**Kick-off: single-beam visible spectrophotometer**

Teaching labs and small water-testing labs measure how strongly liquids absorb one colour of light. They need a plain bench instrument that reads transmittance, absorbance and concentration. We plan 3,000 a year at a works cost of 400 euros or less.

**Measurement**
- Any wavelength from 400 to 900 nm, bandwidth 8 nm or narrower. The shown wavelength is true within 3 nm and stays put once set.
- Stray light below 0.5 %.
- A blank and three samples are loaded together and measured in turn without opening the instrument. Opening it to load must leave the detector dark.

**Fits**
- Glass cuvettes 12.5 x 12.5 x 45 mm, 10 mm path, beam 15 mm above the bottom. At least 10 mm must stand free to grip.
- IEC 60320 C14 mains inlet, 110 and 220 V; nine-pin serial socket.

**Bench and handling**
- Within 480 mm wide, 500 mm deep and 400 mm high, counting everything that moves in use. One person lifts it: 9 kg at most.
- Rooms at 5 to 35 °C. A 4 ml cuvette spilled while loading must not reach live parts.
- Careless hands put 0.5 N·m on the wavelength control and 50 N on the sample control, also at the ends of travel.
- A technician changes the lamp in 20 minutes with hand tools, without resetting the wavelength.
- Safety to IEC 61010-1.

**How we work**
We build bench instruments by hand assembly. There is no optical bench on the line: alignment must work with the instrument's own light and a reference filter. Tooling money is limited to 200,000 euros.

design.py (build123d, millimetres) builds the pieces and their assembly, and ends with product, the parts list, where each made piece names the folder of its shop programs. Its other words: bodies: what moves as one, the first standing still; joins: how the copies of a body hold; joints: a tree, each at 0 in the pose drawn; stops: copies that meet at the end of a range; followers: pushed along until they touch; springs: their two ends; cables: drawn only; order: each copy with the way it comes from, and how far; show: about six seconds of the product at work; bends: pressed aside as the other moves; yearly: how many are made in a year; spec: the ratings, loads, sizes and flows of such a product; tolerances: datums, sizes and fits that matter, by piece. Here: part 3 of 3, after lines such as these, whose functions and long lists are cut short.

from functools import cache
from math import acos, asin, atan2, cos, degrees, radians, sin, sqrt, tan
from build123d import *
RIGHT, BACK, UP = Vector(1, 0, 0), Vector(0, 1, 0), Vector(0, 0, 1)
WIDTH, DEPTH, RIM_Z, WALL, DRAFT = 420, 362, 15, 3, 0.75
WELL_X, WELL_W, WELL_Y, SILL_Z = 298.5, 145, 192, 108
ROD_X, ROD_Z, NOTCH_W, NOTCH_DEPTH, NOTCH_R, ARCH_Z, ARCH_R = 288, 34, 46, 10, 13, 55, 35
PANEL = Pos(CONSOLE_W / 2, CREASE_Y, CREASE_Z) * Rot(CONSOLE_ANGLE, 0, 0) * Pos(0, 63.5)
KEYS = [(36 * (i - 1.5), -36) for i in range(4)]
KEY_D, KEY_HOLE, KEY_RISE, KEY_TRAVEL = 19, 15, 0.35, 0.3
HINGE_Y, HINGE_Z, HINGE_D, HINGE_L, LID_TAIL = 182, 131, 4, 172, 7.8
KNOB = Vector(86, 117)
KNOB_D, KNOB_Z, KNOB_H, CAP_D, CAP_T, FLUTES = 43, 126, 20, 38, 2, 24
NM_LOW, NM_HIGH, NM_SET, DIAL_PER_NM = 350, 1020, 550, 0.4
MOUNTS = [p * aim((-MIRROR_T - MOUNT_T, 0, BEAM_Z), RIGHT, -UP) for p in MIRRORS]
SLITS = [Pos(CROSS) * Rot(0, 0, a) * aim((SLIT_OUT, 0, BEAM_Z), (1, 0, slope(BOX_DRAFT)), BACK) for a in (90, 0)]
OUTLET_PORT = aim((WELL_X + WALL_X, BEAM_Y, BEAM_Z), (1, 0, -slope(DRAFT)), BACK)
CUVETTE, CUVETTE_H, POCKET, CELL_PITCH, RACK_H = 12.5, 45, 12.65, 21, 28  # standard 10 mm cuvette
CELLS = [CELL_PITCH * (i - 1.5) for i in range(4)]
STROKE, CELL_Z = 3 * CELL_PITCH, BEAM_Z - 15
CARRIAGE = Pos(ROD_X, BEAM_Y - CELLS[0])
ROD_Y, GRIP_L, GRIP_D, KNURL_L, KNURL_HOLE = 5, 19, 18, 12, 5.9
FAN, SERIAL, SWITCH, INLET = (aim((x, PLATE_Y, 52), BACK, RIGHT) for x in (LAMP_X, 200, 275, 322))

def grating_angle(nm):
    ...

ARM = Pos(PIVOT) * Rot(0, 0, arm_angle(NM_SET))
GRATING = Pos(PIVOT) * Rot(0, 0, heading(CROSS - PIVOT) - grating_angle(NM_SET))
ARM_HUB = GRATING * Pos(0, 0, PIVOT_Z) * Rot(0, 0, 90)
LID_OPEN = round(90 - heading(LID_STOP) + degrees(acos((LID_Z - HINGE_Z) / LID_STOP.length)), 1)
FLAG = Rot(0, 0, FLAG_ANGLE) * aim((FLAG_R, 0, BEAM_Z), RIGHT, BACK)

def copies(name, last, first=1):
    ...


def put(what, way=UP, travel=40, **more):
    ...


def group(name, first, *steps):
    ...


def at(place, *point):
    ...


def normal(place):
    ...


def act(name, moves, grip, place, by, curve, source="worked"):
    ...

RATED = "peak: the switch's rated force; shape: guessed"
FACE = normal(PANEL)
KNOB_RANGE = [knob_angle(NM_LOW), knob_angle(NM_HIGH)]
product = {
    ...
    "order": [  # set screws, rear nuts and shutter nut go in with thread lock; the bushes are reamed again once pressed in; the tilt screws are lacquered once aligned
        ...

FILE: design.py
        put(["Mains inlet-1", "Serial socket-1"], BACK), put([*copies("Rear screw", 2), *copies("Jack post", 2)], BACK), put(copies("Rear nut", 8), -BACK, 30), put(["Mains switch-1", "Rocker-1"], BACK),
        *[put(f"Earth {name}-{i}") for i in (1, 2) for name in ("lug", "nut")], put(copies("Wire saddle", 2)),
        *[group(f"mirror {i}", f"Mirror mount-{i}", put(f"Mirror-{i}", normal(p)), put(f"Mirror spring-{i}", -normal(p))) for i, p in enumerate(MOUNTS, 1)],
        group("spindle", "Grating spindle-1", put("Grating-1", Plane(GRATING).x_dir)),
        group("shaft", "Knob shaft-1", put("Shaft clip-1", -RIGHT), put("Thrust washer-1", UP, 60), put("Wave washer-1", UP, 60)),
        group("cam", "Cam-1", put("Stop pin-1", -UP), put("Hub-1"), put(copies("Cam screw", 3), -UP)),
        group("arm", "Arm-1", put("Follower pin-1", -UP), put("Hub-2", -UP), put(copies("Arm screw", 3)), *[put(f"{c} glass-1", normal(ARM * FLAG)) for c in ("Blue", "Yellow", "Red")]),
        group("monochromator", "Monochromator box-1", put([*copies("Bush", 2), "Spring anchor-1"]),
              *[step for i, p in enumerate(SLITS, 1) for step in (put(f"Slit-{i}", normal(p)), put(copies("Slit screw", 2 * i, 2 * i - 1), normal(p)))],
              put("@shaft", -UP, 100), put("@mirror 1", -UP, 50), put("@mirror 2", -UP, 50), *[put(copies("Tilt screw", 3 * i, 3 * i - 2), -normal(p)) for i, p in enumerate(MOUNTS, 1)],
              put("@cam", UP, 50), put("Set screw-1", RIGHT, 15),
              put("@spindle", -UP, 70), put("@arm", UP, 90), put("Set screw-2", Plane(ARM_HUB).x_dir, 15), put("Arm spring-1"), put("Dial-1"), put(copies("Dial screw", 3)), put("Dial index-1"), put(copies("Index screw", 2)),
              put("Box plate-1", -UP), put(copies("Pillar", 3), -UP)),
        put("@monochromator", UP, 100), put(copies("Pillar screw", 3), -UP),
        group("lamp", "Lamp bracket-1", put("Lamp socket-1", -RIGHT), put(copies("Socket screw", 2), -RIGHT), put(copies("Socket nut", 2), RIGHT), put("Halogen lamp-1", -RIGHT)),
        group("condenser", "Condenser bracket-1", put("Condenser lens-1", -BACK)),
        put("@lamp", UP, 100), put("@condenser", -RIGHT + UP * 0.2, 40), put(copies("Bracket screw", 4), UP, 15), put("Lamp cover-1", UP, 100), put(copies("Lamp cover screw", 2)),
        group("rack", "Rack-1", put(copies("Cuvette spring", 4), -UP)), group("rod", "Pull rod-1", put("Rod knob-1", -BACK)),
        group("carriage", "Carriage-1", put(["Rod nut-1", *copies("Rack insert", 2)]), put("@rack"), put(copies("Rack screw", 2)),
              put(copies("Guide rod", 2), -BACK, 150), put("Detent spring-1", -UP), put("Detent ball-1", -UP)),
        group("changer", "Changer frame-1", put("@carriage"), put(copies("Guide screw", 2), -BACK), put(copies("Guide screw", 4, 3), BACK)),
        group("chamber", "Chamber-1", put("Sample lens-1", -RIGHT, 50), put(copies("Port seal", 2), -RIGHT), put("Well gasket-1"),
              put(["Detector lens-1", *copies("Detector insert", 4)], RIGHT), put("Detector board-1", RIGHT), put(copies("Detector screw", 2), RIGHT),
              put("Detector shield-1", RIGHT), put("Shield lug-1", RIGHT), put(copies("Shield screw", 2), RIGHT),
              {"put": ["Shutter spring-1"], "path": [[0, 0, 26], [-30, 0, 0], [0, 0, 100]]}, group("vane", "Shutter-1", put("Shutter guide-1", RIGHT)), put("@vane", UP, 125),
              put("Shutter screw-1", normal(OUTLET_PORT)), put("Shutter washer-1", -normal(OUTLET_PORT)), put("Shutter nut-1", -normal(OUTLET_PORT))),
        put("@chamber", UP, 130), put("@changer", UP, 130), put(copies("Frame screw", 4), UP, 130),
        put(copies("Cuvette", 4), UP, 90),  # the user loads these last, through the open lid
        group("board", "Processor board-1", put(["Display-1", *copies("Mode LED", 4)], FACE), *[put([f"Key switch-{i}", f"Key-{i}"], FACE) for i in range(1, 5)]),
        group("cover", "Cover-1", put("Lid-1"), put("Hinge rod-1", -RIGHT, HINGE_L), put(copies("Hinge keeper", 2), -UP), put(copies("Keeper screw", 4), -UP),
              put("Dial window-1", -UP), put("Rod bush-1", -BACK), put("Bush ring-1", BACK), put(copies("Board insert", 4), -FACE), put("@board", -FACE), put(copies("Board screw", 4), -FACE), put("Display window-1", FACE), put("Panel film-1", FACE)),
        put("@cover", UP, 150), *[put(copies(name, last, last - 1), way) for name in ("Cover washer", "Cover screw") for last, way in ((2, -RIGHT), (4, RIGHT))],
        put("Hub-3"), put("Set screw-3", RIGHT, 15), put("Knob-1"), put(copies("Knob screw", 3)), put("Knob cap-1"), put("@rod", -BACK, 130),
    ],
    "show": [{"move": {"rocker": 24}, "seconds": 0.2}, {"light": True, "seconds": 0.3}, {"move": {"knob": 150}, "seconds": 1.2}, {"move": {"lid": LID_OPEN}, "seconds": 1}, {"move": {"cell 2": RACK_H + 7}, "seconds": 0.5},
             {"move": {"cell 2": 0}, "seconds": 0.5}, {"move": {"lid": 0}, "seconds": 1}, {"move": {"key 4": KEY_TRAVEL}, "seconds": 0.2}, {"move": {"key 4": 0}, "seconds": 0.2},
             {"move": {"changer": STROKE}, "seconds": 1.2}],
    "spec": {
        "size": [WIDTH + 8, DEPTH + 16, 171], "volts": 220, "watts": 30, "celsius": [5, 35], "range_c": [5, 35],
        "mates": [["Rack-1", "cuvette holder"], ["Cuvette-1", "cuvette"]], "wetted": copies("Cuvette", 4), "meets": ["water", "ethanol"],
        "work": [{"drive": "knob", "by": "finger", "out": "grating", "travel": round(grating_angle(NM_HIGH) - grating_angle(NM_LOW), 1)}],
        "acts": [
            act("switch on", "rocker", "Rocker-1", at(SWITCH, -6, 0, 5.3), ["Mains switch-1"], [[0, 1], [10, 5], [16, 0], [24, 2]], RATED),
            act("set wavelength", "knob", "Knob-1", KNOB + Vector(KNOB_D / 2 - 0.3, 0, KNOB_Z + 12), [["Wave washer-1", "Thrust washer-1"], ["Cam-1", "Bush-1"], "Arm spring-1"],
                [[KNOB_RANGE[0], 95], [0, 100], [KNOB_RANGE[1], 110]]),
            act("open lid", "lid", "Lid-1", (ROD_X, 1, SILL_Z), ["Shutter spring-1"], [[0, 0.2], [12, 0.45], [45, 0.3], [90, 0], [LID_OPEN, -0.1]]),
            act("lift cuvette", "cell 1", "Cuvette-1", at(CARRIAGE, 0, CELLS[0] - CUVETTE / 2, CELL_Z + CUVETTE_H - 6), [["Cuvette spring-1", "Cuvette-1"]], [[0, 0.25], [19, 0.25], [22, 0.1], [RACK_H + 7, 0.1]]),
            act("close lid", "lid", "Lid-1", (ROD_X, 1, SILL_Z), ["Shutter spring-1"], [[LID_OPEN, 0.1], [90, 0], [45, -0.3], [12, -0.45], [0, -0.2]]),
            act("key press", "key 4", "Key-4", at(PANEL, *KEYS[3]), ["Key switch-4", "Panel film-1"], [[0, 0.4], [0.2, 2.7], [0.25, 2.3], [KEY_TRAVEL, 3.7]], "the switch's rated force, and the film's pad worked as a clamped plate"),
            act("pull rod to next cell", "changer", "Rod knob-1", (ROD_X, ROD_Y - GRIP_L + 3, ROD_Z + GRIP_D / 2), ["Detent spring-1", ["Detent ball-1", "Changer frame-1"]],
                [[0, 5], [2, 1], [CELL_PITCH - 2, 1], [CELL_PITCH - 0.3, -2], [CELL_PITCH, 0]]),
        ],
    },
}
